We supply pneumatic components to machine builders, who fit them into pick-and-place and assembly machines. They keep asking us for a small air-driven slide table that carries a gripper or suction cup, and we have none to offer.

1. Volume is 3,000 a year. It is a middle-priced product: cost matters, but not ahead of accuracy.
2. Stroke is 30 mm. The user must be able to shorten it by at least 4 mm at each end, with hand tools and the unit in place.
3. Nominal force at 0.5 MPa, before friction, is 50 N out and 38 N back.
4. Payload is 1 kg. It must run at 500 mm/s with 0.1 kg of tooling and at 200 mm/s with the full kilogram, with cushioned stops.
5. With 1 kg centred 30 mm ahead of the front face, at full reach, the tool may sag 0.1 mm at most.
6. Retracted, everything included, it must fit in 100 mm length, 56 mm width and 27 mm height. Mass is 240 g at most.
7. It bolts to existing machine plates by three screws in line at 20 mm pitch: M4 from below or M3 from above. Two 3 mm dowels, 20 mm apart, stand level with the middle and front screws, 15.5 mm toward the air-port side.
8. Tooling on top uses four M3 threads at 40 x 23 mm and two 3 mm dowels 40 mm apart on the centreline. Tooling on the front uses two M4 threads 30 mm apart, 13 mm above the base.
9. Air is filtered, 0.15 to 0.7 MPa, through two M5 ports on one long side. Proof pressure is 1.05 MPa. The machine supplies the valve and exhaust throttles.
10. It must take 4 mm round magnetic position switches, fitted by the user.
11. It works indoors in dry, guarded machines. Stop cushions must be replaceable without opening the air side.

---

**Force and height decide the cylinder**

At 0.5 MPa, 50 N needs 100 mm² of piston. One round bore of that area is 11.3 mm, in practice 12. With 2.5 mm of metal below and above it, a 6 mm guide rail and a 5 mm table slab, the stack is 12 + 5 + 6 + 5 = 28 mm, over the 27 mm limit. Two 8 mm bores give 2 × 50.27 = 100.5 mm² and a stack of 24 mm. Set 15 mm apart, they also leave the centreline free for the mounting screws.

The return force sets the rods. Two 4 mm rods take away 25.1 mm², so the return is 75.4 × 0.5 = 37.7 N. Rods of 5 mm would leave 30.6 N.

**Keeping the tool from sagging**

The cheapest guide would be the piston rods themselves. At full reach the load stands about 77 mm ahead of the rod bearings, and 5 N on each 4 mm steel rod bends it FL³/3EI, about 0.3 mm. That fails. A plain dovetail with 0.05 mm running clearance over a 35 mm overlap tilts the tool by 0.05 × 81/35 = 0.12 mm, which also fails before wear. I need a guide without clearance, so I choose crossed rollers.

A central rail, 12.8 × 6 × 50.5 mm, has a 90 degree groove in each side. Two bars in the table face it across 0.8 mm gaps. Each groove pair holds a bought acetal cage, 31 mm long, with ten 2 mm rollers. The near bar lies against the table wall. Behind the far bar is a 0.6 mm gap, and three M2.5 set screws push that bar in until the play is gone. The cages travel half as far as the table. At both ends of the free stroke at least 35 mm of raceway remains between stoppers, so the cages are never pinched: one that creeps about 2 mm meets a stopper, which pushes it back.

With 1 kg, 30 mm ahead of the plate, the arm to the middle of the rollers is 81 mm, or 0.81 N m. If only the outermost effective rollers carried it, 27 mm apart in one row and 21 mm in the other, each would see 810/48 = 17 N from this moment, or 24 N across the roller at 45 degrees. The cage supplier must confirm the rating.

Rail and bars are O1 tool steel, milled soft, hardened and ground. The bars' button heads lie in 1.4 mm pockets, because only 0.5 mm separates bars and body.

**Pushing without bending**

Rods fixed rigidly to the table would fight the guide over any misalignment. Each rod therefore ends in a spool-shaped bush whose neck sits in a slot in the end plate, open at the bottom. It has 0.3 mm of radial float and 0.1 mm axially. The slot also lets me lower the finished guide onto the finished cylinder.

The rods push at z 6.5 and the plate's two M2.5 screws sit at z 20.4, so the plate tries to pivot about its top edge at z 23.5. At 0.7 MPa that gives 70 × 17/3.1 = 384 N, or 0.19 kN per screw. At the hardest stop, 1 kg of tooling on the plate throws about 150 N forward at z 13, which adds 150 × 10.5/3.1 = 508 N, or 0.25 kN per screw. Tightened to 0.6 N m, each holds about 1.2 kN.

**Stopping 1 kg**

I take the table and all that moves with it as 0.1 kg, to be weighed. Then 1.1 kg at 200 mm/s carries 0.022 J, and 0.2 kg at 500 mm/s carries 0.025 J. I set the stop limit at 0.027 J. A polyurethane tip of about 390 N/mm, with 70.4 N of air behind it, peaks at 70.4 + √(70.4² + 2 × 390 × 27) = 232 N and gives 0.6 mm.

The outward stop can't lie on the centreline, which rail and mounting screws fill. Both stops go on the port side: M6 studs with lock nuts, one in a bracket facing a striker on the table, the other in a plate behind the body. Striker and bracket are let 0.8 mm into their seats, so notch walls back up the screws at each blow. The price is yaw: 232 N at 25.5 mm is 5.9 N m on the guide for an instant, seven times the static moment. Shared by two rollers at each end, 24 mm apart, it is 5900/24/√2 = 174 N each, which the cage's rating must cover. The guide needs an endurance test too.

Inner bumpers limit the stroke to 31 mm if both studs are backed off. At the full 30 mm setting the rear stud takes off 0.2 mm and the forward one 0.8 mm. The forward tip gives 0.6 mm, so the rod bumpers stay clear of their covers; with only 0.2 mm there they would share a hard outward stop. The end plate's bumper, 0.2 mm from the body, shares a hard inward one.

**The body as an air block**

The body is 6063-T6, extruded, because the two keyhole switch grooves run its full length and would otherwise need a special cutter. The table is extruded too, as a channel with a lip along each lower edge. At 3,000 a year, each section uses about 200 m. Both are then machined and anodised, with the bores honed before and polished after.

Separate feeds to each bore would need more ports or plugged drillings. Instead, one 1.8 mm drilling from each port's floor crosses the near bore and ends in the far one. At 500 mm/s it passes 100.5 × 500 = 50,000 mm³/s through 2.5 mm², or 20 m/s. The rear drilling sits 1.1 mm behind its port's axis, which leaves 1.7 mm to the first mounting thread. It opens into an 8.5 mm chamber, so piston seals enter without touching its edges. The body's thinnest wall round air, 1.27 mm between that chamber and a switch groove, sees 1.05 × 4.25/1.27 = 3.5 MPa at proof.

**Small pieces**

Rods and bushes are turned from 303 stainless, pistons and seal supports from brass, rod covers from 6061. End plate, striker, bracket and rear stop plate are milled from 6061 flat bar. Acetal head caps and polyurethane bumpers are moulded; one tip moulding serves both studs and the end plate. Roller cages, seals, O-rings, circlips, the magnet and screws are bought. One piston carries a ring magnet on the switch side. The unit has no cable of its own.

**Building and servicing it**

Pistons go in from the rear, then covers, caps and circlips, and last the bushes. The guide is built and preloaded on the bench, where the bar screws can be reached. With the rods drawn out, it is lowered onto the body and held by three M3 screws from below. The same screws release it. Unscrewing a stud brings out its tip with the air side closed.

**Check against the brief**

1. Volume: the processes suit 3,000 a year. Cost: not costed; quotes are needed.
2. Stroke: met, 30 mm, shortened by up to 4.2 mm in front and 4.8 mm at the rear.
3. Force: 50.3 N out, met; 37.7 N back, met to the nearest newton.
4. Payload and speed: within the 0.027 J limit by calculation, but at 500 mm/s only if the moving parts weigh at most 2 × 0.027/0.5² − 0.1 = 0.116 kg. They must be weighed before release. Tip life and guide under the yaw blow are to be tested. Full payload at full speed is not allowed.
5. Sag: not shown; the give of rollers, table and end plate must be worked out, then tested against 0.1 mm.
6. Size: met, 89.5 × 50.2 × 24 mm with the studs. Mass: met, 214 g.
7. Mounting: met, three M4 threads at 20 mm pitch that pass M3, dowels 20 mm apart and 15.5 mm off the line. From above, with the table home and the rear stud at 0.2 mm, the 7 mm access holes clear a 5.5 mm screw head by (7 − 5.5)/2 − 0.2 = 0.55 mm. If the rear stud is set to take off more than 0.75 mm, it must be backed off first.
8. Tooling patterns: met, 40 × 23 mm on top with dowels 40 mm apart, 30 mm in front at z 13.
9. Ports: met. Proof pressure and smooth running at 0.15 MPa, where thrust is only 15 N out and 11 N back, are to be tested.
10. Switches: met for fit, two grooves for 4 mm switches; switching is to be tested.
11. Environment: met for dry machines; the guide is open and needs grease. Cushions: met as the studs are set. The stud tips come out with their studs, and the end plate's bumper can be reached once the guide is lifted off, both with the air side closed. The rod bumpers lie inside the bores, but the studs leave 31 − 30 − 0.2 = 0.8 mm ahead of them, more than the tip's 0.6 mm. If the forward stud is backed off, the table runs onto them, and they can't be replaced without opening the air side. This stays open: the bracket needs a fixed cushion, replaceable from outside, that meets the striker first, or the buyer must say whether these bumpers count. The endurance test must show that worn tips still keep them clear.

Two hazards remain. There is no brake, so the table is free when the air is off, and mounted upright it would drop its load; the buyer must be asked about such use. The end plate closes to within about 2 mm of the body, so the machine's guard must keep fingers out.

design.py (build123d, millimetres) builds the pieces and their assembly, and ends with product, the parts list, where each made piece names the folder of its shop programs. Part 1 of 2:

FILE: design.py
"""Twin-bore air slide table, bore 8, stroke 30, with a rubber stroke adjuster at each end.

x runs forward from the body's rear face, y = 0 is the middle of the rail, the ports face -y, z = 0 is the base.
"""

import math
from collections import namedtuple

from build123d import *


# ---- Threads and screws
Thread = namedtuple("Thread", "d pitch drill mouth clear")  # mouth: across the lead-in; clear: the screw's through hole
M2 = Thread(2, 0.4, 1.6, 2.3, 2.2)
M2_5 = Thread(2.5, 0.45, 2.05, 3, 2.9)
M3 = Thread(3, 0.5, 2.5, 3.4, 3.4)
M4 = Thread(4, 0.7, 3.3, 4.5, 4.5)
M5 = Thread(5, 0.8, 4.2, 5.6, 5.5)
M6 = Thread(6, 1, 5, 6.3, 6.6)
CHIP_ROOM = 1.6  # pitches of drilled hole under a blind thread
DRILL_POINT = 118
CAP_HEAD = {M2_5: (4.5, 2), M3: (5.5, 2.5)}  # ISO 4762: head diameter, key
BUTTON_D, BUTTON_H, BUTTON_RIM, BUTTON_CROWN, BUTTON_KEY = 4.7, 1.4, 0.2, 1.9, 1.5  # ISO 7380 M2.5
KNURL_TEETH, KNURL_DEPTH = 30, 0.1  # on the heads that stand free
EDGE = 0.2  # broken edges
LEAD_IN = 0.3

# ---- The slide
WIDTH, HEIGHT = 40, 24
STROKE = 30  # between the two adjusters
FREE_STROKE = 31  # between the inner bumpers
REAR_SET = 0.2  # what the rear adjuster takes off; both are set for the full stroke, and the forward one keeps the rod bumpers clear
ADJUST = 5
OUT = 27.3
PRESSURE, TOP_PRESSURE, PROOF_PRESSURE = 0.5, 0.7, 1.05  # MPa
PAYLOAD, TOP_SPEED = 1, 500  # kg, mm/s
IMPACT = 0.027  # J: the rubber stops' limit, to which the exhaust throttles are set: 220 mm/s with the full payload, top speed up to 0.1 kg
TIP_RATE = 390  # N/mm, of a stop tip's head
SIDES = (-1, 1)

# ---- Body
BODY_L, BODY_H, BODY_FAR = 64.5, 13.5, 17
BODY_R = 0.5
SEAT_Z, SEAT_PLAY = 13, 0.05  # the rail's seat
LEDGE_W = 2  # the port side steps down under the table's lip
BORE_D, BORE_Y, BORE_Z = 8, 7.5, 6.5
MOUTH_D, MOUTH_FRONT, MOUTH_REAR = 9, 9.1, 3.5  # counterbores for rod covers and head caps
CHAMBER_D, CHAMBER_L = 8.5, 9.8  # seats a head cap; wider than a piston seal, which thus goes in clear of the rear passage's edges
BORE_LEAD = 0.25  # 30 degree lead-in for the seals
CLIP_GROOVE_D, CLIP_GROOVE_W = 9.4, 0.9  # DIN 472, bore 9
SWITCH_D, SWITCH_Y, SWITCH_ZS, SWITCH_SLIT = 4.2, 14.5, (3.5, 9.5), 3.2  # keyhole grooves for 4 mm round switches
FLUTE_W, FLUTE_H, BORE_WALL = 7, 1, 1.9  # two flutes in the base
PORT_XS, PORT_DEPTH = (9.5, 48.5), 5  # M5 x 0.8 air ports: the rear one extends, the front one retracts
PASSAGE_D = 1.8  # from each port's flat floor through the near bore into the far one
PASSAGE_BACK = 1.1  # the rear one lies behind its port's middle, away from the first mounting thread
MOUNT_XS, MOUNT_DEPTH = (13, 33, 53), 8  # M4 from below, or M3 screws from above
DOWEL_D, DOWEL_SLOT, DOWEL_DEPTH = 3, 4, 3  # for ISO 8734 pins of 3
BASE_DOWEL_Y = -15.5
RAIL_SCREW_XS, RAIL_SCREW_L, RAIL_SCREW_SINK = (25, 44, 61), 14, 3.3
M3_SINK_D = 6
NOTCH, NOTCH_PLAY = 0.8, 0.1  # striker and bracket are let into table and body, which back up their screws at each blow
STOP_THREAD = 5.3  # for the screws of bracket and stop plate

# ---- Crossed roller guide
GUIDE_Y, GUIDE_Z = 6.8, 16.5  # the rollers' lines
ROLLER_D, ROLLER_L, ROLLER_PITCH, ROLLERS = 2, 1.9, 3, 10  # in each of two bought cage strips
VEE = ROLLER_D / math.sqrt(2)  # from a roller's centre to the apex of its 90 degree groove
RELIEF_W, RELIEF = 0.5, 1.45  # grinding relief in the apex: width, and floor from the rollers' line
RACE_MOUTH = 2.6  # across the lead-in at a raceway's end
SPACER_SQUARE, SPACER_W, SPACER_WEB, SPACER_H = 1.8, 2, 0.6, 4.6  # the cage's strip
SPACER_END, POCKET_PLAY = 2, 0.1  # beyond the last roller's middle; across a roller
SPACER_L = (ROLLERS - 1) * ROLLER_PITCH + 2 * SPACER_END
OVERTRAVEL = 3  # the least that the table could run past its inner bumpers before a cage is caught between its stoppers
RAIL_X, RAIL_L, RAIL_W, RAIL_H = 19, 50.5, 12.8, 6
RAIL_SINK_D, RAIL_SINK, RAIL_SINK_R = 6.5, 3.3, 0.5  # for the heads of the user's M3 screws
GUIDE_GAP = GUIDE_Y - RAIL_W / 2  # from the rollers' line to rail and bar
BAR_L, BAR_W, BAR_H = 51, 7.5, 5
BAR_X, BAR_SCREW_PITCH, BAR_SCREW_L = 28, 17.5, 8  # its middle, from the table's rear end
BAR_SINK_W, BAR_SINK, BAR_SINK_R = 5.6, BUTTON_H, 0.5  # shallow pockets, open to the back, that end well below the raceway's root
BAR_BACK = GUIDE_Y + GUIDE_GAP + BAR_W
PRELOAD_GAP, PRELOAD_L = 0.6, 5  # behind the far bar, for its set screws
STOPPER_T, STOPPER_H, STOPPER_R = 1.5, 4.8, 0.8
RAIL_STOPPER_Y = 3.4  # its two screws
BAR_STOPPER_W = 6.4
STOPPER_SCREW_L, STOPPER_HEAD, STOPPER_RIM, STOPPER_THREAD = 4, 3.8, 0.1, 3.2  # ISO 7046 M2
STOPPER_SINK_D = STOPPER_HEAD + 2 * STOPPER_RIM

# ---- Table, from its rear end and its top face
TABLE_HOME, TABLE_L, TABLE_H, TABLE_CHAMFER = 1, 65, 10.5, 2
SLAB = HEIGHT - GUIDE_Z - BAR_H / 2
BAND_W, BAND_DEPTH = 15, 0.3
LIP_W, LIP_H = 1.5, 0.5
RAIL_ROOM = 0.5  # round the rail
TABLE_R = 0.3
HOLE_Y = 11.5
TOOL_XS, TOOL_MOUTH = (19, 59), 4  # M3 tooling holes, dowel slot and dowel hole
ACCESS_D = 7

# ---- End plate, from its rear face and the base
PLATE_T, PLATE_Z, PLATE_H, PLATE_CHAMFER = 6, 1.5, 22, 1.5
PLATE_SCREW_Y, PLATE_SCREW_Z, PLATE_SCREW_L = 16.8, 20.4, 8
PLATE_SINK_D, PLATE_SINK, PLATE_THREAD = 4.8, 2.7, 5.5
PLATE_TOOL_Y, PLATE_TOOL_Z = 15, 13  # M4 tooling holes
WINDOW_W, WINDOW_H, WINDOW_R = 15, 7.2, 1.6  # takes the rail's nose at home
TONGUE_L, TONGUE_H, TONGUE_R, TONGUE_PLAY = 1.5, 3, 0.8, 0.05  # locates the plate in the table's channel; play at each face
PLATE_WEB, BUSH_FLOAT, FORK_LEAD = 3, 0.3, 0.6
FORK_MOUTH = 7.6  # countersinks on both faces thin the web toward its lower edge, where it enters a bush's groove
END_BUMPER_Z = 8.5
PLATE_HOME = TABLE_HOME + TABLE_L

# ---- Cylinders
FIT = 0.08  # off the spigots of covers and supports, with room for their coats
END_PLAY = 0.2  # between a cover or cap and its shoulder, when the air has pushed it out against its circlip
ROD_D, ROD_PLAY, ROD_L = 4, 0.05, 44.5  # between its shoulders
ROD_NOSE, ROD_TAIL, ROD_TAIL_THREAD = 4.5, 8, 4.8  # M3 ends
ROD_NECK_D, ROD_NECK_W = 2.3, 1.1  # thread relief
ROD_LEAD = 0.2  # 30 degree lead-in for the rod seal
ROD_AF, ROD_FLAT_L, ROD_FLAT_R = 3.5, 3.5, 2  # spanner flats, on the end that stays ahead of the rod seal
PISTON_D, PISTON_L, PISTON_LAND, PISTON_KEY, PISTON_SOCKET = 7.9, 6, 1.3, 3, 2  # the land ahead of the seal; a key socket in the rear face
SEAL_ROOT, SEAL_GROOVE_W, SEAL_W, SEAL_SQUEEZE = 5, 1.85, 1.4, 0.2
SEAL_GROOVE_Z = PISTON_L - PISTON_LAND - SEAL_GROOVE_W
COLLAR_D, COLLAR_L, COLLAR_BORE, COLLAR_MOUTH = 7, 4, 3.1, 3.5  # piston spacer and magnet holder; air passes round them
MAGNET_BORE, MAGNET_T, MAGNET_PLAY = 4.6, 2, 0.1
ROD_BUMPER_T, BEAD_D, BEAD_W, BEAD_GROOVE_W = 1.5, 3.3, 0.8, 0.9  # a bead in the bumper's bore snaps into a groove in the rod
COVER_NOSE, COVER_FLANGE = 3.6, 3
ORING_BORE, ORING_CORD, ORING_GROOVE_W, ORING_LAND = 6.5, 1, 1.4, 1.1  # squeezed by a quarter
ROD_SEAL_D, ROD_SEAL_L, ROD_SEAL_ROOM, ROD_SEAL_LIP = 7, 2.4, 2.6, 0.15
SUPPORT_L, SUPPORT_BORE = 3, 4.2
CAP_FLANGE_D, CAP_FLANGE, CAP_D, CAP_NOSE_D, CAP_NOSE = 8.85, 1, 8.35, 7, 1.2
CAP_RING_BORE = 7
CAP_HOLLOW_D, CAP_FLOOR, CAP_DRAFT, CAP_R, CAP_ROOT_R = 4, 1.5, 1, 0.5, 0.2
CAP_L = CAP_FLANGE + 2 * ORING_LAND + ORING_GROOVE_W + CAP_NOSE
CLIP_T, CLIP_LUG, CLIP_BACK, CLIP_HOLE, CLIP_GAP = 0.8, 2.5, 1.3, 1, 2.6  # DIN 472, bore 9
BUSH_D, BUSH_L, BUSH_FLANGE, BUSH_NECK_D, BUSH_PLAY = 8, 7.5, 2, 5, 0.1
BUSH_KEY, BUSH_SOCKET, BUSH_LEAD = 2.5, 2, 0.5  # the lead-in on both rims of its groove

# ---- Stroke adjusters
STUD_L, STUD_KEY, STUD_SOCKET, STUD_MOUTH, STUD_CHAMFER = 16.5, 3, 3, 3.6, 0.65  # M6
TIP_D, TIP_T, TIP_R = 5, 2, 0.5
STUD_TIP_CHAMFER = (M6.d - TIP_D) / 2  # the stud's end backs the head out to its rim
STEM_D, STEM_L, STEM_PLAY = 2.2, 2.5, 0.1  # the short hole for a tip's stem
BARB_D, BARB_LAND, BARB_L, BARB_NOSE_D = 2.8, 0.5, 2, 1.6
BARB_ROOM_D = STUD_KEY  # the barb snaps out behind that hole, into a bore that is open to the air
NUT_AF, NUT_T = 8, 3.5
BLOCK_DEPTH, BLOCK_SCREW_L = 11, 12  # striker and bracket, across the slide
STRIKER_X, STRIKER_Z, STRIKER_L, STRIKER_H, STRIKER_PITCH, STRIKER_SINK = 14, 17, 14.5, 7, 7, 3
BRACKET_X, BRACKET_T, BRACKET_Z, BRACKET_H, BRACKET_SINK = 59.5, 7, 0.5, 21.5, 3.5
BRACKET_SCREW_ZS = (4, 10.5)
BRACKET_RELIEF = 1.4  # above the body it stands back from the table
FORWARD_STUD_Y, FORWARD_STUD_Z = -25.5, 17
REAR_T, REAR_Z, REAR_TOP, REAR_ARM_TOP = 6, 0.5, 23, 13
REAR_NEAR, REAR_POST, REAR_FAR, REAR_CHAMFER = -22.5, -14.5, 3, 1.2
REAR_R, REAR_CORNER_R = 2.2, 0.6
REAR_SCREW_YS, REAR_SCREW_ZS, REAR_SCREW_L = (-15.5, 0), (3.5, 10), 10
REAR_STUD_Y, REAR_STUD_Z = -18.5, 18.5
LABEL_X, LABEL_Z, LABEL_L, LABEL_H, LABEL_T, LABEL_R = 29, 6.5, 28, 10, 0.1, 0.5  # a plain film

# ---- Places that follow from the sizes
NOTCH_Y = -WIDTH / 2 + NOTCH
COVER_X = BODY_L - MOUTH_FRONT + END_PLAY - COVER_NOSE
SUPPORT_X = COVER_X + COVER_NOSE + COVER_FLANGE
CAP_X = MOUTH_REAR - END_PLAY - CAP_FLANGE
CLIP_GROOVE_XS = (CAP_X - CLIP_T, SUPPORT_X + SUPPORT_L + CLIP_T - CLIP_GROOVE_W)
SHOULDER_HOME = PLATE_HOME - BUSH_FLANGE - ROD_L  # the rod's rear shoulder
END_BUMPER_SINK = TIP_T - (PLATE_HOME - BODY_L)
assert math.isclose(SHOULDER_HOME + ROD_BUMPER_T + FREE_STROKE, COVER_X)
assert SPACER_L + OVERTRAVEL <= RAIL_X + RAIL_L - (TABLE_HOME + FREE_STROKE + BAR_X - BAR_L / 2)
assert SPACER_L + OVERTRAVEL <= TABLE_HOME + BAR_X + BAR_L / 2 - RAIL_X

PORTS = [(x, -WIDTH / 2, BORE_Z) for x in PORT_XS]
PORT_FLOOR = PORT_DEPTH + CHIP_ROOM * M5.pitch
PASSAGES = [(x - back, y + PORT_FLOOR, z) for (x, y, z), back in zip(PORTS, (PASSAGE_BACK, 0))]
BODY_BRACKET_HOLES = [(BRACKET_X, NOTCH_Y, z) for z in BRACKET_SCREW_ZS]
BODY_REAR_HOLES = [(0, y, z) for y in REAR_SCREW_YS for z in REAR_SCREW_ZS]
BAR_SCREW_XS = [k * BAR_SCREW_PITCH for k in (-1, 0, 1)]
TABLE_BAR_HOLES = [(BAR_X + x, s * HOLE_Y, 0) for s in SIDES for x in BAR_SCREW_XS]
TABLE_TOOL_HOLES = [(x, s * HOLE_Y, 0) for s in SIDES for x in TOOL_XS]
TABLE_ACCESS_HOLES = [(x - TABLE_HOME, 0, -BAND_DEPTH) for x in MOUNT_XS]
TABLE_PRELOAD_HOLES = [(BAR_X + x, WIDTH / 2, GUIDE_Z - HEIGHT) for x in BAR_SCREW_XS]
TABLE_STRIKER_HOLES = [(STRIKER_X + s * STRIKER_PITCH / 2, NOTCH_Y, STRIKER_Z - HEIGHT) for s in SIDES]
TABLE_FRONT_HOLES = [(TABLE_L, s * PLATE_SCREW_Y, PLATE_SCREW_Z - HEIGHT) for s in SIDES]
RAIL_VEE_Z = GUIDE_Z - SEAT_Z
ROLLER_XS = [((ROLLERS - 1) / 2 - k) * ROLLER_PITCH for k in range(ROLLERS)]
BAR_HOLE_Y, BAR_STOPPER_Y = HOLE_Y - GUIDE_Y, GUIDE_GAP + BAR_STOPPER_W / 2

UP, DOWN, FRONT, REAR, NEAR, FAR = (0, 0, 1), (0, 0, -1), (1, 0, 0), (-1, 0, 0), (0, -1, 0), (0, 1, 0)
ON_BASE = (Align.CENTER, Align.CENTER, Align.MIN)
UNDER = (Align.CENTER, Align.CENTER, Align.MAX)


# ---- Features
def facing(points, way):
    """Places for holes whose mouths look this way."""
    return Locations(*[Plane(p, z_dir=way).location for p in points])


def point_height(d):
    return d / 2 / math.tan(math.radians(DRILL_POINT / 2))


def drill(d, depth):
    """A blind hole that ends in the drill's point."""
    Cylinder(d / 2, depth, align=UNDER, mode=Mode.SUBTRACT)
    with Locations((0, 0, -depth)):
        Cone(0, d / 2, point_height(d), align=UNDER, mode=Mode.SUBTRACT)


def countersink(mouth, d):
    Cone(d / 2, mouth / 2, (mouth - d) / 2, align=UNDER, mode=Mode.SUBTRACT)


def hole(d, depth, mouth=None):
    Cylinder(d / 2, depth, align=UNDER, mode=Mode.SUBTRACT)
    if mouth:
        countersink(mouth, d)


def tap(thread, depth, blind=False):
    hole(thread.d, depth, thread.mouth)
    if blind:
        drill(thread.drill, depth + CHIP_ROOM * thread.pitch)


def seal_lead(d, depth):
    """The lead-in to a bore that begins at this depth."""
    with Locations((0, 0, -depth)):
        Cone(d / 2, d / 2 + BORE_LEAD, BORE_LEAD / math.tan(math.radians(30)), align=UNDER, mode=Mode.SUBTRACT)


def hex_socket(key, top, depth):
    with BuildSketch(Plane.XY.offset(top), mode=Mode.PRIVATE) as hexagon:
        RegularPolygon(key / 2, 6, major_radius=False)
    extrude(hexagon.sketch, amount=-depth, mode=Mode.SUBTRACT)


def half_section(points):
    """The (radius, z) outline of a round piece."""
    with BuildSketch(Plane.XZ, mode=Mode.PRIVATE) as half:
        Polygon(*points, align=None)
    return half.sketch


def vee(way):
    """A raceway and its relief, about a roller's centre; its apex points along way."""
    return [(0, -VEE), (way * (VEE - RELIEF_W / 2), -RELIEF_W / 2), (way * RELIEF, -RELIEF_W / 2),
            (way * RELIEF, RELIEF_W / 2), (way * (VEE - RELIEF_W / 2), RELIEF_W / 2), (0, VEE)][::way]


# ---- Body and table
def body_section():
    step = BODY_H - SEAT_Z
    ledge, seat = -WIDTH / 2 + LEDGE_W, (RAIL_W + SEAT_PLAY) / 2
    with BuildSketch(Plane.YZ, mode=Mode.PRIVATE) as section:
        Polygon((-WIDTH / 2, 0), (BODY_FAR, 0), (BODY_FAR, BODY_H), (seat + LEAD_IN, BODY_H), (seat, BODY_H - LEAD_IN), (seat, SEAT_Z),
                (-seat, SEAT_Z), (-seat, BODY_H - LEAD_IN), (-seat - LEAD_IN, BODY_H), (ledge + step, BODY_H), (ledge, SEAT_Z),
                (-WIDTH / 2 + step, SEAT_Z), (-WIDTH / 2, SEAT_Z - step), align=None)
        with Locations(*[(SWITCH_Y, z) for z in SWITCH_ZS]):
            Circle(SWITCH_D / 2, mode=Mode.SUBTRACT)
            Rectangle(SWITCH_D, SWITCH_SLIT, align=(Align.MIN, Align.CENTER), mode=Mode.SUBTRACT)
        fillet([v for v in section.vertices() if v.X > SWITCH_Y or v.Y < 0.01], BODY_R)
        with BuildSketch(mode=Mode.SUBTRACT):  # the flutes follow the bores' walls
            with Locations(*[(s * BORE_Y, 0) for s in SIDES]):
                Trapezoid(FLUTE_W, FLUTE_H, 45, align=(Align.CENTER, Align.MIN))
                with Locations((0, BORE_Z)):
                    Circle(BORE_D / 2 + BORE_WALL, mode=Mode.SUBTRACT)
    return section.sketch


def make_body():
    with BuildPart() as body:
        extrude(body_section(), amount=BODY_L, dir=FRONT)
        with facing([(0, s * BORE_Y, BORE_Z) for s in SIDES], REAR):
            hole(BORE_D, BODY_L)  # honed, and polished after anodising, to Ra 0.4
            hole(CHAMBER_D, CHAMBER_L)
            seal_lead(BORE_D, CHAMBER_L)
        for x, way, depth, d in ((0, REAR, MOUTH_REAR, CHAMBER_D), (BODY_L, FRONT, MOUTH_FRONT, BORE_D)):
            with facing([(x, s * BORE_Y, BORE_Z) for s in SIDES], way):
                hole(MOUTH_D, depth, MOUTH_D + 2 * LEAD_IN)
                seal_lead(d, depth)
        with facing([(x, s * BORE_Y, BORE_Z) for s in SIDES for x in CLIP_GROOVE_XS], REAR):
            hole(CLIP_GROOVE_D, CLIP_GROOVE_W)
        with facing(PORTS, NEAR):
            tap(M5, PORT_DEPTH)
            hole(M5.drill, PORT_FLOOR)
        with facing(PASSAGES, NEAR):
            hole(PASSAGE_D, WIDTH / 2 + BORE_Y - PORT_FLOOR)
        with Locations((BRACKET_X, NOTCH_Y, 0)):
            Box(BRACKET_T + NOTCH_PLAY, NOTCH, BODY_H, align=(Align.CENTER, Align.MAX, Align.MIN), mode=Mode.SUBTRACT)
        with facing(BODY_BRACKET_HOLES, NEAR):
            tap(M3, STOP_THREAD, blind=True)
        with facing(BODY_REAR_HOLES, REAR):
            tap(M3, STOP_THREAD, blind=True)
        with facing([(x, 0, 0) for x in MOUNT_XS], DOWN):
            tap(M4, MOUNT_DEPTH)
            hole(M4.drill, BODY_H)
        with facing([(x, 0, 0) for x in RAIL_SCREW_XS], DOWN):
            hole(M3_SINK_D, RAIL_SCREW_SINK, M3_SINK_D + 2 * EDGE)
            hole(M3.clear, BODY_H)
        with facing([(MOUNT_XS[2], BASE_DOWEL_Y, 0)], DOWN):
            hole(DOWEL_D, DOWEL_DEPTH)
        with BuildSketch():
            with Locations((MOUNT_XS[1], BASE_DOWEL_Y)):
                SlotOverall(DOWEL_SLOT, DOWEL_D)
        extrude(amount=DOWEL_DEPTH, mode=Mode.SUBTRACT)
    return body.part


def table_section():
    half, wall = WIDTH / 2, LIP_H - TABLE_H
    band, room = BAND_W / 2, RAIL_W / 2 + RAIL_ROOM
    with BuildSketch(Plane.YZ, mode=Mode.PRIVATE) as section:
        Polygon((-half, -TABLE_H), (-half + LIP_W, -TABLE_H), (-half + LIP_W + LIP_H, wall), (-BAR_BACK, wall), (-BAR_BACK, -SLAB),
                (-room, -SLAB), (-room, RAIL_ROOM - SLAB), (room, RAIL_ROOM - SLAB), (room, -SLAB),
                (BAR_BACK + PRELOAD_GAP, -SLAB), (BAR_BACK + PRELOAD_GAP, wall), (half - LIP_W - LIP_H, wall), (half - LIP_W, -TABLE_H), (half, -TABLE_H),
                (half, -TABLE_CHAMFER), (half - TABLE_CHAMFER, 0), (band + BAND_DEPTH, 0), (band, -BAND_DEPTH),
                (-band, -BAND_DEPTH), (-band - BAND_DEPTH, 0), (-half + TABLE_CHAMFER, 0), (-half, -TABLE_CHAMFER), align=None)
        fillet(section.vertices().group_by(Axis.Y)[0], TABLE_R)
    return section.sketch


def make_table():
    with BuildPart() as table:
        extrude(table_section(), amount=TABLE_L, dir=FRONT)
        with Locations((STRIKER_X, NOTCH_Y, 0)):
            Box(STRIKER_L + NOTCH_PLAY, NOTCH, TABLE_H, align=(Align.CENTER, Align.MAX, Align.MAX), mode=Mode.SUBTRACT)
        with facing(TABLE_ACCESS_HOLES, UP):
            hole(ACCESS_D, SLAB, ACCESS_D + 2 * LEAD_IN)
        with facing(TABLE_TOOL_HOLES, UP):
            hole(M3.d, SLAB, TOOL_MOUTH)
        with facing(TABLE_BAR_HOLES, UP):
            tap(M2_5, SLAB)
        with BuildSketch(Plane.XY.offset(-BAND_DEPTH)):
            with Locations((TOOL_XS[0], 0)):
                SlotOverall(DOWEL_SLOT, DOWEL_D)
            with Locations((TOOL_XS[1], 0)):
                Circle(DOWEL_D / 2)
        extrude(amount=-DOWEL_DEPTH, mode=Mode.SUBTRACT)
        chamfer(table.edges(Select.LAST).group_by(Axis.Z)[-1], EDGE)
        with facing(TABLE_STRIKER_HOLES, NEAR):
            tap(M3, -NOTCH_Y - BAR_BACK)
        with facing(TABLE_PRELOAD_HOLES, FAR):
            tap(M2_5, WIDTH / 2 - BAR_BACK - PRELOAD_GAP)
        with facing(TABLE_FRONT_HOLES, FRONT):
            tap(M2_5, PLATE_THREAD, blind=True)
    return table.part


def plate_outline():
    half = WIDTH / 2
    return [(-half, 0), (half, 0), (half, PLATE_H - PLATE_CHAMFER), (half - PLATE_CHAMFER, PLATE_H),
            (-half + PLATE_CHAMFER, PLATE_H), (-half, PLATE_H - PLATE_CHAMFER)]


def tongue_outline():
    """It lies between the channel's walls and under the bars' seats."""
    near, far, top = TONGUE_PLAY - BAR_BACK, BAR_BACK + PRELOAD_GAP - TONGUE_PLAY, HEIGHT - SLAB - TONGUE_PLAY - PLATE_Z
    return [(near, top - TONGUE_H), (far, top - TONGUE_H), (far, top), (near, top)]


def make_end_plate():
    with BuildPart() as plate:
        with BuildSketch(Plane.YZ):
            Polygon(*plate_outline(), align=None)
        extrude(amount=PLATE_T)
        chamfer(plate.faces().sort_by(Axis.X)[-1].edges(), LEAD_IN)
        with BuildSketch(Plane.YZ) as tongue:
            Polygon(*tongue_outline(), align=None)
            fillet(tongue.vertices(), TONGUE_R)
        extrude(amount=TONGUE_L, dir=REAR)
        chamfer(plate.faces().sort_by(Axis.X)[0].edges(), LEAD_IN)
        with BuildSketch(Plane.YZ):
            with Locations((0, SEAT_Z + RAIL_H / 2 - PLATE_Z)):
                RectangleRounded(WINDOW_W, WINDOW_H, WINDOW_R)
        extrude(amount=PLATE_T, both=True, mode=Mode.SUBTRACT)
        for start, d in ((0, BUSH_NECK_D), (PLATE_WEB, BUSH_D)):  # stepped slots, open below, for the floating bushes
            with BuildSketch(Plane.YZ.offset(start)):
                with Locations(*[(s * BORE_Y, 0) for s in SIDES]):
                    SlotCenterToCenter(2 * (BORE_Z - PLATE_Z), d + 2 * BUSH_FLOAT, rotation=90)
            extrude(amount=PLATE_T, mode=Mode.SUBTRACT)
        with BuildSketch(Plane.YZ):
            with Locations(*[(s * BORE_Y, 0) for s in SIDES]):
                Trapezoid(BUSH_NECK_D + 2 * (BUSH_FLOAT + FORK_LEAD), FORK_LEAD, 45, align=(Align.CENTER, Align.MIN))
        extrude(amount=PLATE_WEB, mode=Mode.SUBTRACT)
        for x, way in ((0, REAR), (PLATE_WEB, FRONT)):
            with facing([(x, s * BORE_Y, 0) for s in SIDES], way):
                countersink(FORK_MOUTH, BUSH_NECK_D)
        with facing([(PLATE_T, s * PLATE_SCREW_Y, PLATE_SCREW_Z - PLATE_Z) for s in SIDES], FRONT):
            hole(PLATE_SINK_D, PLATE_SINK)
            hole(M2_5.clear, PLATE_T)
        with facing([(PLATE_T, s * PLATE_TOOL_Y, PLATE_TOOL_Z - PLATE_Z) for s in SIDES], FRONT):
            tap(M4, PLATE_T)
        with facing([(0, 0, END_BUMPER_Z - PLATE_Z)], REAR):
            hole(TIP_D + EDGE, END_BUMPER_SINK)
            hole(STEM_D, PLATE_T)
            with Locations((0, 0, -END_BUMPER_SINK)):
                countersink(STEM_D + 2 * EDGE, STEM_D)
        with facing([(PLATE_T, 0, END_BUMPER_Z - PLATE_Z)], FRONT):
            hole(BARB_ROOM_D, PLATE_T - END_BUMPER_SINK - STEM_L)
    return plate.part


# ---- Guide
def make_rail():
    with BuildPart() as rail:
        with BuildSketch(Plane.YZ) as section:
            Rectangle(RAIL_W, RAIL_H, align=(Align.CENTER, Align.MIN))
            chamfer(section.vertices().group_by(Axis.Y)[-1], EDGE)
            for s in SIDES:
                with Locations((s * GUIDE_Y, RAIL_VEE_Z)):
                    Polygon(*vee(-s), align=None, mode=Mode.SUBTRACT)
        extrude(amount=RAIL_L)
        for s, way in zip(SIDES, (NEAR, FAR)):
            with facing([(x, s * RAIL_W / 2, RAIL_VEE_Z) for x in (0, RAIL_L)], way):
                countersink(RACE_MOUTH, 0)
        with facing([(x - RAIL_X, 0, RAIL_H) for x in RAIL_SCREW_XS], UP):
            tap(M3, RAIL_H)
        with facing([(x - RAIL_X, 0, RAIL_H) for x in MOUNT_XS[1:]], UP):
            hole(RAIL_SINK_D, RAIL_SINK)
            fillet(rail.edges(Select.LAST).filter_by(GeomType.CIRCLE).group_by(Axis.Z)[0], RAIL_SINK_R)
            hole(M3.clear, RAIL_H)
        for x, way in ((0, REAR), (RAIL_L, FRONT)):
            with facing([(x, s * RAIL_STOPPER_Y, RAIL_VEE_Z) for s in SIDES], way):
                tap(M2, STOPPER_THREAD, blind=True)
    return rail.part


def make_guide_bar():
    """About the middle of its row of rollers."""
    with BuildPart() as bar:
        with BuildSketch(Plane.YZ) as section:
            with Locations((GUIDE_GAP, 0)):
                Rectangle(BAR_W, BAR_H, align=(Align.MIN, Align.CENTER))
            chamfer(section.vertices().group_by(Axis.X)[-1], LEAD_IN)
            Polygon(*vee(1), align=None, mode=Mode.SUBTRACT)
        extrude(amount=BAR_L / 2, both=True)
        with facing([(s * BAR_L / 2, GUIDE_GAP, 0) for s in SIDES], NEAR):
            countersink(RACE_MOUTH, 0)
        with BuildSketch(Plane.XY.offset(-BAR_H / 2)):
            with Locations(*[(x, BAR_HOLE_Y + BAR_W / 2) for x in BAR_SCREW_XS]):
                SlotCenterToCenter(BAR_W, BAR_SINK_W, rotation=90)
        extrude(amount=BAR_SINK, mode=Mode.SUBTRACT)
        floors = bar.edges(Select.LAST).group_by(Axis.Z)[-1]
        fillet(floors - floors.group_by(Axis.Y)[-1], BAR_SINK_R)
        with facing([(x, BAR_HOLE_Y, -BAR_H / 2) for x in BAR_SCREW_XS], DOWN):
            hole(M2_5.clear, BAR_H)
        for s, way in zip(SIDES, (REAR, FRONT)):
            with facing([(s * BAR_L / 2, BAR_STOPPER_Y, 0)], way):
                tap(M2, STOPPER_THREAD, blind=True)
    return bar.part


def stopper(width, holes):
    with BuildPart() as plate:
        with BuildSketch():
            RectangleRounded(width, STOPPER_H, STOPPER_R)
        extrude(amount=STOPPER_T)
        with facing([(x, 0, STOPPER_T) for x in holes], UP):
            hole(M2.clear, STOPPER_T, STOPPER_SINK_D)
    return plate.part


def make_rail_stopper():
    return stopper(RAIL_W, [s * RAIL_STOPPER_Y for s in SIDES])


def make_bar_stopper():
    return stopper(BAR_STOPPER_W, [0])


def make_roller():
    with BuildPart() as roller:
        Cylinder(ROLLER_D / 2, ROLLER_L)
        fillet(roller.edges().filter_by(GeomType.CIRCLE), EDGE)
    return roller.part


def make_roller_spacer():
    """The cage's strip. Its pockets lean at 45 degrees, each across the last; their cheeks and the web's lips hold the rollers captive."""
    with BuildPart() as strip:
        with BuildSketch(Plane.YZ):
            Rectangle(SPACER_SQUARE, SPACER_SQUARE, rotation=45)
            Rectangle(SPACER_W, SPACER_H, mode=Mode.INTERSECT)
            Rectangle(SPACER_WEB, SPACER_H)
        extrude(amount=SPACER_L / 2, both=True)
        with Locations(*[Location((x, 0, 0), (45 * (-1) ** k, 0, 0)) for k, x in enumerate(ROLLER_XS)]):
            Cylinder((ROLLER_D + POCKET_PLAY) / 2, ROLLER_L + POCKET_PLAY, mode=Mode.SUBTRACT)
    return strip.part


# ---- Cylinders: z runs forward along the bore
def make_rod():
    """From its rear shoulder."""
    r, end, tip = (ROD_D - ROD_PLAY) / 2, ROD_L + ROD_NOSE, M3.d / 2 - 0.7 * M3.pitch
    lead = ROD_LEAD / math.tan(math.radians(30))
    with BuildPart() as rod:
        revolve(half_section([
            (0, -ROD_TAIL), (tip, -ROD_TAIL), (M3.d / 2, 0.7 * M3.pitch - ROD_TAIL), (M3.d / 2, 0), (r, 0), (r, ROD_L - lead), (r - ROD_LEAD, ROD_L),
            (ROD_NECK_D / 2, ROD_L), (ROD_NECK_D / 2, ROD_L + ROD_NECK_W), (M3.d / 2, ROD_L + ROD_NECK_W),
            (M3.d / 2, end - 0.7 * M3.pitch), (tip, end), (0, end)]), Axis.Z)
        groove(BEAD_D, ROD_BUMPER_T - BEAD_GROOVE_W, BEAD_GROOVE_W)
        with BuildSketch(Plane.XZ):
            with Locations(*[(s * (ROD_AF / 2 + ROD_FLAT_R), ROD_L) for s in SIDES]):
                SlotCenterToCenter(2 * ROD_FLAT_L, 2 * ROD_FLAT_R, rotation=90)
        extrude(amount=ROD_D, both=True, mode=Mode.SUBTRACT)
    return rod.part


def groove(root, start, width):
    """A groove round a turned piece."""
    revolve(half_section([(root / 2, start), (MOUTH_D, start), (MOUTH_D, start + width), (root / 2, start + width)]), Axis.Z, mode=Mode.SUBTRACT)


def make_piston():
    with BuildPart() as piston:
        Cylinder(PISTON_D / 2, PISTON_L, align=ON_BASE)
        chamfer(piston.edges().filter_by(GeomType.CIRCLE), LEAD_IN)
        groove(SEAL_ROOT, SEAL_GROOVE_Z, SEAL_GROOVE_W)
        with facing([(0, 0, PISTON_L)], UP):
            tap(M3, PISTON_L)
        hex_socket(PISTON_KEY, PISTON_SOCKET, PISTON_SOCKET)
    return piston.part


def make_piston_spacer():
    with BuildPart() as spacer:
        Cylinder(COLLAR_D / 2, COLLAR_L, align=ON_BASE)
        chamfer(spacer.edges().filter_by(GeomType.CIRCLE), EDGE)
        with facing([(0, 0, COLLAR_L)], UP):
            hole(COLLAR_BORE, COLLAR_L, COLLAR_MOUTH)
    return spacer.part


def make_magnet_holder():
    """Its spigot, not the brittle magnet, takes the piston's clamping force."""
    spigot = MAGNET_T + MAGNET_PLAY
    with BuildPart() as holder:
        with Locations((0, 0, spigot)):
            Cylinder(COLLAR_D / 2, COLLAR_L - spigot, align=ON_BASE)
        Cylinder((MAGNET_BORE - MAGNET_PLAY) / 2, spigot, align=ON_BASE)
        rims = holder.edges().filter_by(GeomType.CIRCLE).sort_by(Axis.Z)
        chamfer([rims[0], rims[-1]], EDGE)
        with facing([(0, 0, COLLAR_L)], UP):
            hole(COLLAR_BORE, COLLAR_L, COLLAR_MOUTH)
    return holder.part


def make_magnet():
    with BuildPart() as magnet:
        Cylinder(COLLAR_D / 2, MAGNET_T, align=ON_BASE)
        Hole(MAGNET_BORE / 2)
        chamfer(magnet.edges().filter_by(GeomType.CIRCLE), EDGE)
    return magnet.part


def make_rod_bumper():
    with BuildPart() as bumper:
        Cylinder(COLLAR_D / 2, ROD_BUMPER_T, align=ON_BASE)
        Hole(BEAD_D / 2)
        Cylinder(ROD_D / 2, ROD_BUMPER_T - BEAD_W, align=ON_BASE, mode=Mode.SUBTRACT)
    return bumper.part


def make_piston_seal():
    """Seals both ways; drawn unsqueezed."""
    depth = (BORE_D - SEAL_ROOT) / 2 + SEAL_SQUEEZE
    with BuildPart() as seal:
        with BuildSketch(Plane.XZ):
            with Locations(((BORE_D + SEAL_ROOT) / 4, 0)):
                SlotOverall(depth, SEAL_W)
        revolve(axis=Axis.Z)
    return seal.part


def make_rod_cover():
    """From its inner face."""
    nose, flange, end = (BORE_D - FIT) / 2, (MOUTH_D - FIT) / 2, COVER_NOSE + COVER_FLANGE
    with BuildPart() as cover:
        Cylinder(nose, COVER_NOSE, align=ON_BASE)
        with Locations((0, 0, COVER_NOSE)):
            Cylinder(flange, COVER_FLANGE, align=ON_BASE)
        rims = cover.edges().filter_by(GeomType.CIRCLE).sort_by(Axis.Z)
        chamfer([rims[0], rims[-1]], EDGE)
        groove(ORING_BORE, ORING_LAND, ORING_GROOVE_W)
        with facing([(0, 0, end)], UP):
            hole(ROD_SEAL_D, ROD_SEAL_ROOM, ROD_SEAL_D + 2 * LEAD_IN)
        with facing([(0, 0, 0)], DOWN):
            hole(ROD_D, end, ROD_D + 2 * LEAD_IN)
    return cover.part


def make_rod_seal():
    """A U-cup, from its heel; the lips open toward the pressure and are drawn unsqueezed."""
    inner, outer, lip = ROD_D / 2, ROD_SEAL_D / 2, ROD_SEAL_LIP
    middle, wall = (inner + outer) / 2, (outer - inner) / 3
    with BuildPart() as seal:
        revolve(half_section([
            (inner, 0), (inner, -ROD_SEAL_L / 2), (inner - lip, lip - ROD_SEAL_L), (inner, -ROD_SEAL_L), (inner + wall - lip, -ROD_SEAL_L),
            (middle - lip, -ROD_SEAL_L / 2), (middle + lip, -ROD_SEAL_L / 2), (outer - wall + lip, -ROD_SEAL_L), (outer, -ROD_SEAL_L),
            (outer + lip, lip - ROD_SEAL_L), (outer, -ROD_SEAL_L / 2), (outer, 0)]), Axis.Z)
    return seal.part


def make_seal_support():
    with BuildPart() as support:
        Cylinder((MOUTH_D - FIT) / 2, SUPPORT_L, align=ON_BASE)
        chamfer(support.edges().filter_by(GeomType.CIRCLE), EDGE)
        with facing([(0, 0, SUPPORT_L)], UP):
            hole(SUPPORT_BORE, SUPPORT_L, SUPPORT_BORE + 2 * LEAD_IN)
    return support.part


def make_head_cap():
    """From its outer face. Air from the rear port passes round its nose, and its flange stops on the chamber's lead-in."""
    slope, hollow = math.tan(math.radians(CAP_DRAFT)), CAP_L - CAP_FLOOR
    with BuildPart() as cap:
        Cylinder(CAP_FLANGE_D / 2, CAP_FLANGE, align=ON_BASE)
        Cylinder(CAP_D / 2, CAP_L - CAP_NOSE, align=ON_BASE)
        with Locations((0, 0, CAP_L - CAP_NOSE)):
            Cone(CAP_NOSE_D / 2, CAP_NOSE_D / 2 - slope * CAP_NOSE, CAP_NOSE, align=ON_BASE)
        fillet(cap.edges().sort_by(Axis.Z)[-1], CAP_R)
        groove(CAP_RING_BORE, CAP_FLANGE + ORING_LAND, ORING_GROOVE_W)
        steps = cap.edges().filter_by(GeomType.CIRCLE).group_by(Axis.Z)[1:5]  # flange, both walls of the groove, nose
        fillet([step.sort_by(SortBy.RADIUS)[0] for step in steps], CAP_ROOT_R)
        Cone(CAP_HOLLOW_D / 2, CAP_HOLLOW_D / 2 - slope * hollow, hollow, align=ON_BASE, mode=Mode.SUBTRACT)
        fillet(cap.edges(Select.LAST).filter_by(GeomType.CIRCLE).sort_by(Axis.Z)[-1], CAP_R)
    return cap.part


def make_o_ring(bore):
    with BuildPart() as ring:
        Torus((bore + ORING_CORD) / 2, ORING_CORD / 2)
    return ring.part


def make_circlip():
    """Drawn sprung into its groove."""
    outer = CLIP_GROOVE_D / 2
    reach, across = outer - CLIP_LUG + CLIP_HOLE, CLIP_GAP / 2 + CLIP_HOLE  # a plier hole from the ring's middle, and from the gap's
    turn = math.asin(across / reach)
    with BuildPart() as ring:
        with BuildSketch() as flat:
            Circle(outer + CLIP_BACK)
            with Locations((0, -0.2 * CLIP_BACK)):
                Circle(outer - 0.8 * CLIP_BACK, mode=Mode.SUBTRACT)
            with Locations(Rot(0, 0, math.degrees(turn))):
                with Locations((-CLIP_GAP / 4, -outer)):
                    Rectangle(2 * CLIP_HOLE + CLIP_GAP / 2, 2 * CLIP_LUG)
            mirror(about=Plane.YZ)
            Circle(outer, mode=Mode.INTERSECT)
            Rectangle(CLIP_GAP, 2 * outer, align=(Align.CENTER, Align.MAX), mode=Mode.SUBTRACT)
            fillet(flat.vertices(), EDGE)
            with Locations(*[(s * across, -reach * math.cos(turn)) for s in SIDES]):
                Circle(CLIP_HOLE / 2, mode=Mode.SUBTRACT)
        extrude(amount=CLIP_T)
    return ring.part


def make_floating_bush():
    """From the rod's shoulder. Its thread is chamfered no wider than the screw, which leaves the shoulder a seat."""
    with BuildPart() as bush:
        Cylinder(BUSH_D / 2, BUSH_L, align=ON_BASE)
        chamfer(bush.edges().filter_by(GeomType.CIRCLE), LEAD_IN)
        groove(BUSH_NECK_D, BUSH_FLANGE, PLATE_WEB + BUSH_PLAY)
        chamfer(bush.edges(Select.LAST).filter_by(GeomType.CIRCLE).group_by(SortBy.RADIUS)[-1], BUSH_LEAD)
        with facing([(0, 0, 0)], DOWN):
            hole(M3.d, BUSH_L - BUSH_SOCKET)
            hole(M3.drill, BUSH_L)
        hex_socket(BUSH_KEY, BUSH_L, BUSH_SOCKET)
    return bush.part


# ---- Stroke adjusters
def make_striker():
    """From the middle of the face that lies on the table."""
    with BuildPart() as block:
        Box(STRIKER_L, BLOCK_DEPTH, STRIKER_H, align=(Align.CENTER, Align.MAX, Align.CENTER))
        chamfer(block.faces().sort_by(Axis.Y)[0].edges(), EDGE)
        with facing([(s * STRIKER_PITCH / 2, -BLOCK_DEPTH, 0) for s in SIDES], NEAR):
            hole(M3_SINK_D, STRIKER_SINK)
            hole(M3.clear, BLOCK_DEPTH)
    return block.part


def bracket_outline():
    knee = SEAT_Z - BRACKET_Z
    return [(-BLOCK_DEPTH, 0), (0, 0), (0, knee), (-BRACKET_RELIEF, knee), (-BRACKET_RELIEF, BRACKET_H), (-BLOCK_DEPTH, BRACKET_H)]


def make_forward_bracket():
    """From the lower edge of the face that lies on the body."""
    with BuildPart() as bracket:
        with BuildSketch(Plane.YZ):
            Polygon(*bracket_outline(), align=None)
        extrude(amount=BRACKET_T / 2, both=True)
        chamfer(bracket.faces().sort_by(Axis.Y)[0].edges(), EDGE)
        with facing([(0, -BLOCK_DEPTH, z - BRACKET_Z) for z in BRACKET_SCREW_ZS], NEAR):
            hole(M3_SINK_D, BRACKET_SINK)
            hole(M3.clear, BLOCK_DEPTH)
        with facing([(BRACKET_T / 2, FORWARD_STUD_Y - NOTCH_Y, FORWARD_STUD_Z - BRACKET_Z)], FRONT):
            tap(M6, BRACKET_T)
    return bracket.part


def rear_plate_outline():
    """Its corners and their radii."""
    top, arm, r = REAR_TOP - REAR_Z, REAR_ARM_TOP - REAR_Z, REAR_CORNER_R
    return [(REAR_NEAR, 0, r), (REAR_FAR, 0, r), (REAR_FAR, arm, r), (REAR_POST, arm, REAR_R), (REAR_POST, top, r),
            (REAR_NEAR + REAR_CHAMFER, top, 0), (REAR_NEAR, top - REAR_CHAMFER, 0)]


def make_rear_stop_plate():
    """From the lower edge of the face that lies on the body."""
    with BuildPart() as plate:
        with BuildSketch(Plane.YZ) as outline:
            Polygon(*[corner[:2] for corner in rear_plate_outline()], align=None)
            for y, z, r in rear_plate_outline():
                if r:
                    fillet(outline.vertices().sort_by_distance((y, z, 0))[0], r)
        extrude(amount=REAR_T, dir=REAR)
        chamfer(plate.faces().sort_by(Axis.X)[0].edges(), EDGE)
        with facing([(-REAR_T, y, z - REAR_Z) for _, y, z in BODY_REAR_HOLES], REAR):
            hole(M3.clear, REAR_T)
        with facing([(-REAR_T, REAR_STUD_Y, REAR_STUD_Z - REAR_Z)], REAR):
            tap(M6, REAR_T)
    return plate.part


def make_stud():
    """From the end that carries the tip."""
    with BuildPart() as stud:
        Cylinder(M6.d / 2, STUD_L, align=ON_BASE)
        chamfer(stud.edges().sort_by(Axis.Z)[0], STUD_TIP_CHAMFER)
        chamfer(stud.edges().sort_by(Axis.Z)[-1], STUD_CHAMFER)
        with facing([(0, 0, 0)], DOWN):
            hole(STEM_D, STEM_L, STEM_D + 2 * EDGE)
        with facing([(0, 0, STUD_L)], UP):
            hole(BARB_ROOM_D, STUD_L - STEM_L, STUD_MOUTH)
        hex_socket(STUD_KEY, STUD_L, STUD_SOCKET)
    return stud.part


def make_tip():
    """Polyurethane, from under its head; the barb snaps through a stud's end or the end plate."""
    r = (STEM_D - STEM_PLAY) / 2
    with BuildPart() as tip:
        Cylinder(TIP_D / 2, TIP_T, align=UNDER)
        fillet(tip.edges().sort_by(Axis.Z)[0], TIP_R)
        revolve(half_section([(0, 0), (r + EDGE, 0), (r, EDGE), (r, STEM_L), (BARB_D / 2, STEM_L), (BARB_D / 2, STEM_L + BARB_LAND),
                              (BARB_NOSE_D / 2, STEM_L + BARB_L), (0, STEM_L + BARB_L)]), Axis.Z)
    return tip.part


# ---- Standard parts
def make_lock_nut():
    corner = NUT_AF / math.sqrt(3)
    rise = (corner - NUT_AF / 2) * math.tan(math.radians(30))
    with BuildPart() as nut:
        revolve(half_section([(M6.d / 2, 0), (NUT_AF / 2 - EDGE, 0), (corner + EDGE, rise + EDGE), (corner + EDGE, NUT_T - rise - EDGE),
                              (NUT_AF / 2 - EDGE, NUT_T), (M6.d / 2, NUT_T)]), Axis.Z)
        with BuildSketch():
            RegularPolygon(NUT_AF / 2, 6, major_radius=False)
        extrude(amount=NUT_T, mode=Mode.INTERSECT)
    return nut.part


def make_cap_screw(thread, length, knurled=False):
    head, key = CAP_HEAD[thread]
    with BuildPart() as screw:
        Cylinder(head / 2, thread.d, align=ON_BASE)
        fillet(screw.edges().sort_by(Axis.Z)[-1], 0.1 * thread.d)
        if knurled:
            with PolarLocations(head / 2, KNURL_TEETH):
                Box(KNURL_DEPTH * math.sqrt(2), KNURL_DEPTH * math.sqrt(2), thread.d, rotation=(0, 0, 45), align=ON_BASE, mode=Mode.SUBTRACT)
        Cylinder(thread.d / 2, length, align=UNDER)
        chamfer(screw.edges().sort_by(Axis.Z)[0], 0.12 * thread.d)
        hex_socket(key, thread.d, 0.55 * thread.d)
    return screw.part


def make_bar_screw():
    with BuildPart() as screw:
        with BuildSketch(Plane.XZ):
            with BuildLine():
                Polyline((BUTTON_CROWN / 2, BUTTON_H), (0, BUTTON_H), (0, 0), (BUTTON_D / 2, 0), (BUTTON_D / 2, BUTTON_RIM))
                RadiusArc((BUTTON_CROWN / 2, BUTTON_H), (BUTTON_D / 2, BUTTON_RIM), BUTTON_D / 2)
            make_face()
        revolve(axis=Axis.Z)
        Cylinder(M2_5.d / 2, BAR_SCREW_L, align=UNDER)
        chamfer(screw.edges().sort_by(Axis.Z)[0], LEAD_IN)
        hex_socket(BUTTON_KEY, BUTTON_H, BUTTON_H - EDGE)
    return screw.part


def make_preload_screw():
    with BuildPart() as screw:
        Cylinder(M2_5.d / 2, PRELOAD_L, align=UNDER)
        chamfer(screw.edges().sort_by(Axis.Z)[0], LEAD_IN)
        hex_socket(1.3, 0, 2)
    return screw.part


def make_stopper_screw():
    cone, r = (STOPPER_HEAD - M2.d) / 2, M2.d / 2
    with BuildPart() as screw:
        revolve(half_section([(0, 0), (0, -STOPPER_SCREW_L), (r - EDGE, -STOPPER_SCREW_L), (r, EDGE - STOPPER_SCREW_L), (r, -STOPPER_RIM - cone),
                              (STOPPER_HEAD / 2, -STOPPER_RIM), (STOPPER_HEAD / 2, 0)]), Axis.Z)
        for plane in (Plane.XZ, Plane.YZ):  # cross recess H0
            with BuildSketch(plane):
                Polygon((-r, 0), (-r / 3, -cone), (r / 3, -cone), (r, 0), align=None)
            extrude(amount=r / 4, both=True, mode=Mode.SUBTRACT)
    return screw.part


def make_label():
    with BuildPart() as label:
        with BuildSketch():
            RectangleRounded(LABEL_L, LABEL_H, LABEL_R)
        extrude(amount=LABEL_T)
    return label.part


def place(point, way=FRONT, turn=0):
    """The piece's z along way, and turned about it."""
    return Plane(point, x_dir=FAR if way[0] else FRONT, z_dir=way).location * Rot(0, 0, turn)


def in_bores(x, way=FRONT):
    return [place((x, s * BORE_Y, BORE_Z), way) for s in SIDES]


def names(piece, *numbers):
    return [f"{piece}-{n}" for n in numbers]


def every(piece, count):
    return names(piece, *range(1, count + 1))

if __name__ == "__main__":
    table_x, plate_x, shoulder = TABLE_HOME + OUT, PLATE_HOME + OUT, SHOULDER_HOME + OUT
    piston_x, bar_x = shoulder - COLLAR_L - PISTON_L, table_x + BAR_X
    on_table = lambda points: [(table_x + x, y, HEIGHT + z) for x, y, z in points]
    row_x = (RAIL_X + RAIL_L / 2 + bar_x) / 2  # midway between the middles of rail and bar
    crossed = [((row_x + x, s * GUIDE_Y, GUIDE_Z), (0, s * (-1) ** k * math.sqrt(0.5), -s * math.sqrt(0.5))) for s in SIDES for k, x in enumerate(ROLLER_XS)]
    rollers = dict(enumerate(crossed, 1))  # centre and axis; each lies across the one before
    rail_ends = ((RAIL_X + RAIL_L, FRONT), (RAIL_X, REAR))
    bar_ends = ((bar_x + BAR_L / 2, FRONT), (bar_x - BAR_L / 2, REAR))
    block_face = NOTCH_Y - BLOCK_DEPTH
    forward_stud = (TABLE_HOME + STRIKER_X + STRIKER_L / 2 + REAR_SET + STROKE + TIP_T, FORWARD_STUD_Y, FORWARD_STUD_Z)
    rear_stud = (TABLE_HOME + REAR_SET - TIP_T, REAR_STUD_Y, REAR_STUD_Z)

    bar, rail_stopper, bar_stopper, stopper_screw = make_guide_bar(), make_rail_stopper(), make_bar_stopper(), make_stopper_screw()
    roller, spacer, preload_screw = make_roller(), make_roller_spacer(), make_preload_screw()
    rod, piston, piston_seal, rod_bumper, bush = make_rod(), make_piston(), make_piston_seal(), make_rod_bumper(), make_floating_bush()
    cover, rod_seal, support, cap = make_rod_cover(), make_rod_seal(), make_seal_support(), make_head_cap()
    o_ring, cap_ring = (make_o_ring(bore) for bore in (ORING_BORE, CAP_RING_BORE))
    circlip, stud, tip, nut = make_circlip(), make_stud(), make_tip(), make_lock_nut()
    rail_screw, block_screw = (make_cap_screw(M3, length) for length in (RAIL_SCREW_L, BLOCK_SCREW_L))
    rear_screw = make_cap_screw(M3, REAR_SCREW_L, knurled=True)
    bar_screw, plate_screw = make_bar_screw(), make_cap_screw(M2_5, PLATE_SCREW_L)

    assembly = Compound(children=[
        Location((0, 0, 0)) * make_body(),  # Body-1
        place((LABEL_X, -WIDTH / 2, LABEL_Z), NEAR) * make_label(),  # Label-1
        *[at * cover for at in in_bores(COVER_X)],  # Rod cover
        *[at * rod_seal for at in in_bores(SUPPORT_X)],  # Rod seal
        *[at * support for at in in_bores(SUPPORT_X)],  # Seal support
        *[at * cap for at in in_bores(CAP_X)],  # Head cap
        *[at * o_ring for at in in_bores(COVER_X + ORING_LAND + ORING_GROOVE_W / 2)],  # O-ring
        *[at * cap_ring for at in in_bores(CAP_X + CAP_FLANGE + ORING_LAND + ORING_GROOVE_W / 2)],  # Cap O-ring
        *[at * circlip for at in in_bores(SUPPORT_X + SUPPORT_L) + in_bores(CAP_X - CLIP_T)],  # Circlip
        Location((RAIL_X, 0, SEAT_Z)) * make_rail(),  # Rail-1
        *[place((x, 0, RAIL_SCREW_SINK), DOWN) * rail_screw for x in RAIL_SCREW_XS],  # Rail screw
        *[place((x, 0, GUIDE_Z), way) * rail_stopper for x, way in rail_ends],  # Rail stopper
        *[place((x + way[0] * STOPPER_T, s * RAIL_STOPPER_Y, GUIDE_Z), way) * stopper_screw for x, way in rail_ends for s in SIDES],  # Stopper screw
        *[place(at, axis) * roller for at, axis in crossed],  # Roller
        *[Location((row_x, s * GUIDE_Y, GUIDE_Z)) * spacer for s in SIDES],  # Roller spacer
        Location((table_x, 0, HEIGHT)) * make_table(),  # Table-1
        *[Location((bar_x, s * GUIDE_Y, GUIDE_Z), (0, 0, 90 - 90 * s)) * bar for s in SIDES],  # Guide bar
        *[place((x, y, GUIDE_Z - BAR_H / 2 + BAR_SINK), DOWN) * bar_screw for x, y, _ in on_table(TABLE_BAR_HOLES)],  # Bar screw
        *[place((x, BAR_BACK + PRELOAD_L, z), FAR) * preload_screw for x, _, z in on_table(TABLE_PRELOAD_HOLES)],  # Preload screw
        *[place((x, s * (GUIDE_Y + BAR_STOPPER_Y), GUIDE_Z), way) * bar_stopper for x, way in bar_ends for s in SIDES],  # Bar stopper
        *[place((x + way[0] * STOPPER_T, s * (GUIDE_Y + BAR_STOPPER_Y), GUIDE_Z), way) * stopper_screw for x, way in bar_ends for s in SIDES],  # Stopper screw
        Location((plate_x, 0, PLATE_Z)) * make_end_plate(),  # End plate-1
        *[place((x + PLATE_T - PLATE_SINK, y, z)) * plate_screw for x, y, z in on_table(TABLE_FRONT_HOLES)],  # Plate screw
        place((plate_x + END_BUMPER_SINK, 0, END_BUMPER_Z)) * tip,  # End bumper-1
        *[at * rod for at in in_bores(shoulder)],  # Rod
        *[at * rod_bumper for at in in_bores(shoulder)],  # Rod bumper
        in_bores(shoulder - COLLAR_L)[0] * make_piston_spacer(),  # Piston spacer-1
        in_bores(shoulder - COLLAR_L)[1] * make_magnet_holder(),  # Magnet holder-1
        in_bores(shoulder - COLLAR_L + MAGNET_PLAY)[1] * make_magnet(),  # Magnet-1
        *[at * piston for at in in_bores(piston_x)],  # Piston
        *[at * piston_seal for at in in_bores(piston_x + SEAL_GROOVE_Z + SEAL_GROOVE_W / 2)],  # Piston seal
        *[at * bush for at in in_bores(shoulder + ROD_L)],  # Floating bush
        Location((table_x + STRIKER_X, NOTCH_Y, STRIKER_Z)) * make_striker(),  # Striker-1
        *[place((x, block_face + STRIKER_SINK, z), NEAR) * block_screw for x, _, z in on_table(TABLE_STRIKER_HOLES)],  # Block screw
        Location((BRACKET_X, NOTCH_Y, BRACKET_Z)) * make_forward_bracket(),  # Forward bracket-1
        *[place((x, block_face + BRACKET_SINK, z), NEAR) * block_screw for x, _, z in BODY_BRACKET_HOLES],  # Block screw
        Location((0, 0, REAR_Z)) * make_rear_stop_plate(),  # Rear stop plate-1
        *[place((-REAR_T, y, z), REAR) * rear_screw for _, y, z in BODY_REAR_HOLES],  # Rear screw
        *[at * stud for at in (place(forward_stud), place(rear_stud, REAR))],  # Stud
        *[at * tip for at in (place(forward_stud), place(rear_stud, REAR))],  # Stop tip
        place((BRACKET_X + BRACKET_T / 2, *forward_stud[1:]), FRONT, 15) * nut,  # Lock nut-1
        place((-REAR_T, *rear_stud[1:]), REAR, 30) * nut,  # Lock nut-2
    ])

    def made(folder, material, finish, **more):
        return {"folder": folder, "material": material, "finish": finish, **more}

    def thread(male, size, start, end):
        return {"male": male, "d": size.d, "pitch": size.pitch, "from": start, "to": end}

    def along_z(male, size, start, end):
        return thread(male, size, (0, 0, start), (0, 0, end))

    def put(copies, way, travel):
        return {"put": copies, "from": way, "travel": travel}

    def piston_steps(n, collar):
        return [{"put": [f"Rod-{n}"]}, *[put([copy], REAR, 15) for copy in (f"Rod bumper-{n}", *collar, f"Piston-{n}", f"Piston seal-{n}")]]

    def cage(n):
        return [f"Roller spacer-{n}", *names("Roller", *range((n - 1) * ROLLERS + 1, n * ROLLERS + 1))]

    EXTRUDED, PLATE, CLEAR = "aluminium 6063-T6", "aluminium 6061-T6", "clear anodised aluminium"
    CAGE = f"crossed roller cage for linear guides, size {ROLLER_D}: acetal strip with {ROLLERS} captive bearing rollers at a pitch of {ROLLER_PITCH}"
    area, rod_area = (2 * math.pi * d ** 2 / 4 for d in (BORE_D, ROD_D))
    thrust = TOP_PRESSURE * area
    blow = round(thrust + math.sqrt(thrust ** 2 + 2000 * IMPACT * TIP_RATE))  # N on a stop tip
    home, end = REAR_SET - OUT, REAR_SET + STROKE - OUT
    turns = 360 / M6.pitch
    forward_set = FREE_STROKE - STROKE - REAR_SET
    forward_hole = (FORWARD_STUD_Y - NOTCH_Y, FORWARD_STUD_Z - BRACKET_Z)
    rear_hole = (REAR_STUD_Y, REAR_STUD_Z - REAR_Z)

    product = {
        "name": "Pneumatic slide table, twin bore 8, stroke 30, with two stroke adjusters",
        "yearly": 3000,
        "pieces": {
            "Body": made("body", EXTRUDED, CLEAR),
            "Table": made("table", EXTRUDED, CLEAR),
            "End plate": made("end_plate", PLATE, CLEAR),
            "Rail": made("rail", "tool steel O1", "ground steel"),
            "Guide bar": made("guide_bar", "tool steel O1", "ground steel"),
            "Rail stopper": made("rail_stopper", "stainless steel 304", "stainless steel"),
            "Bar stopper": made("bar_stopper", "stainless steel 304", "stainless steel"),
            "Rod": made("rod", "stainless steel 303", "stainless steel",
                        threads=[along_z(True, M3, -ROD_TAIL, ROD_TAIL_THREAD - ROD_TAIL), along_z(True, M3, ROD_L + ROD_NECK_W, ROD_L + ROD_NOSE)]),
            "Piston": made("piston", "brass C360", "brass", threads=[along_z(False, M3, PISTON_SOCKET, PISTON_L)]),
            "Piston spacer": made("piston_spacer", PLATE, "aluminium"),
            "Magnet holder": made("magnet_holder", PLATE, "aluminium"),
            "Rod bumper": made("rod_bumper", "TPU", "#c8bf8a plastic"),
            "Rod cover": made("rod_cover", PLATE, CLEAR),
            "Seal support": made("seal_support", "brass C360", "nickel"),
            "Head cap": made("head_cap", "acetal (POM)", "black plastic"),
            "Floating bush": made("floating_bush", "stainless steel 303", "stainless steel", threads=[along_z(False, M3, 0, BUSH_L - BUSH_SOCKET)]),
            "Striker": made("striker", PLATE, CLEAR),
            "Forward bracket": made("forward_bracket", PLATE, CLEAR, threads=[thread(False, M6, (-BRACKET_T / 2, *forward_hole), (BRACKET_T / 2, *forward_hole))]),
            "Rear stop plate": made("rear_stop_plate", PLATE, CLEAR, threads=[thread(False, M6, (-REAR_T, *rear_hole), (0, *rear_hole))]),
            "Stud": made("stud", "free-cutting steel 11SMnPb30", "zinc steel", threads=[along_z(True, M6, 0, STUD_L)]),
            "Stop tip": made("tip", "TPU", "#c8bf8a plastic"),
            "End bumper": made("tip", "TPU", "#c8bf8a plastic"),
            "Roller spacer": {"bought": CAGE, "material": "acetal (POM)", "finish": "white plastic", "grams": 0.12},
            "Roller": {"bought": CAGE, "material": "bearing steel 100Cr6", "finish": "steel", "grams": 0.05},
            "Magnet": {"bought": f"ring magnet {COLLAR_D} x {MAGNET_BORE} x {MAGNET_T}, magnetised along, neodymium", "material": "neodymium magnet", "finish": "nickel", "grams": 0.3},
            "Piston seal": {"bought": f"pneumatic piston seal {BORE_D} x {SEAL_ROOT} x {SEAL_W}, double acting, NBR", "material": "rubber NBR", "finish": "black rubber", "grams": 0.05},
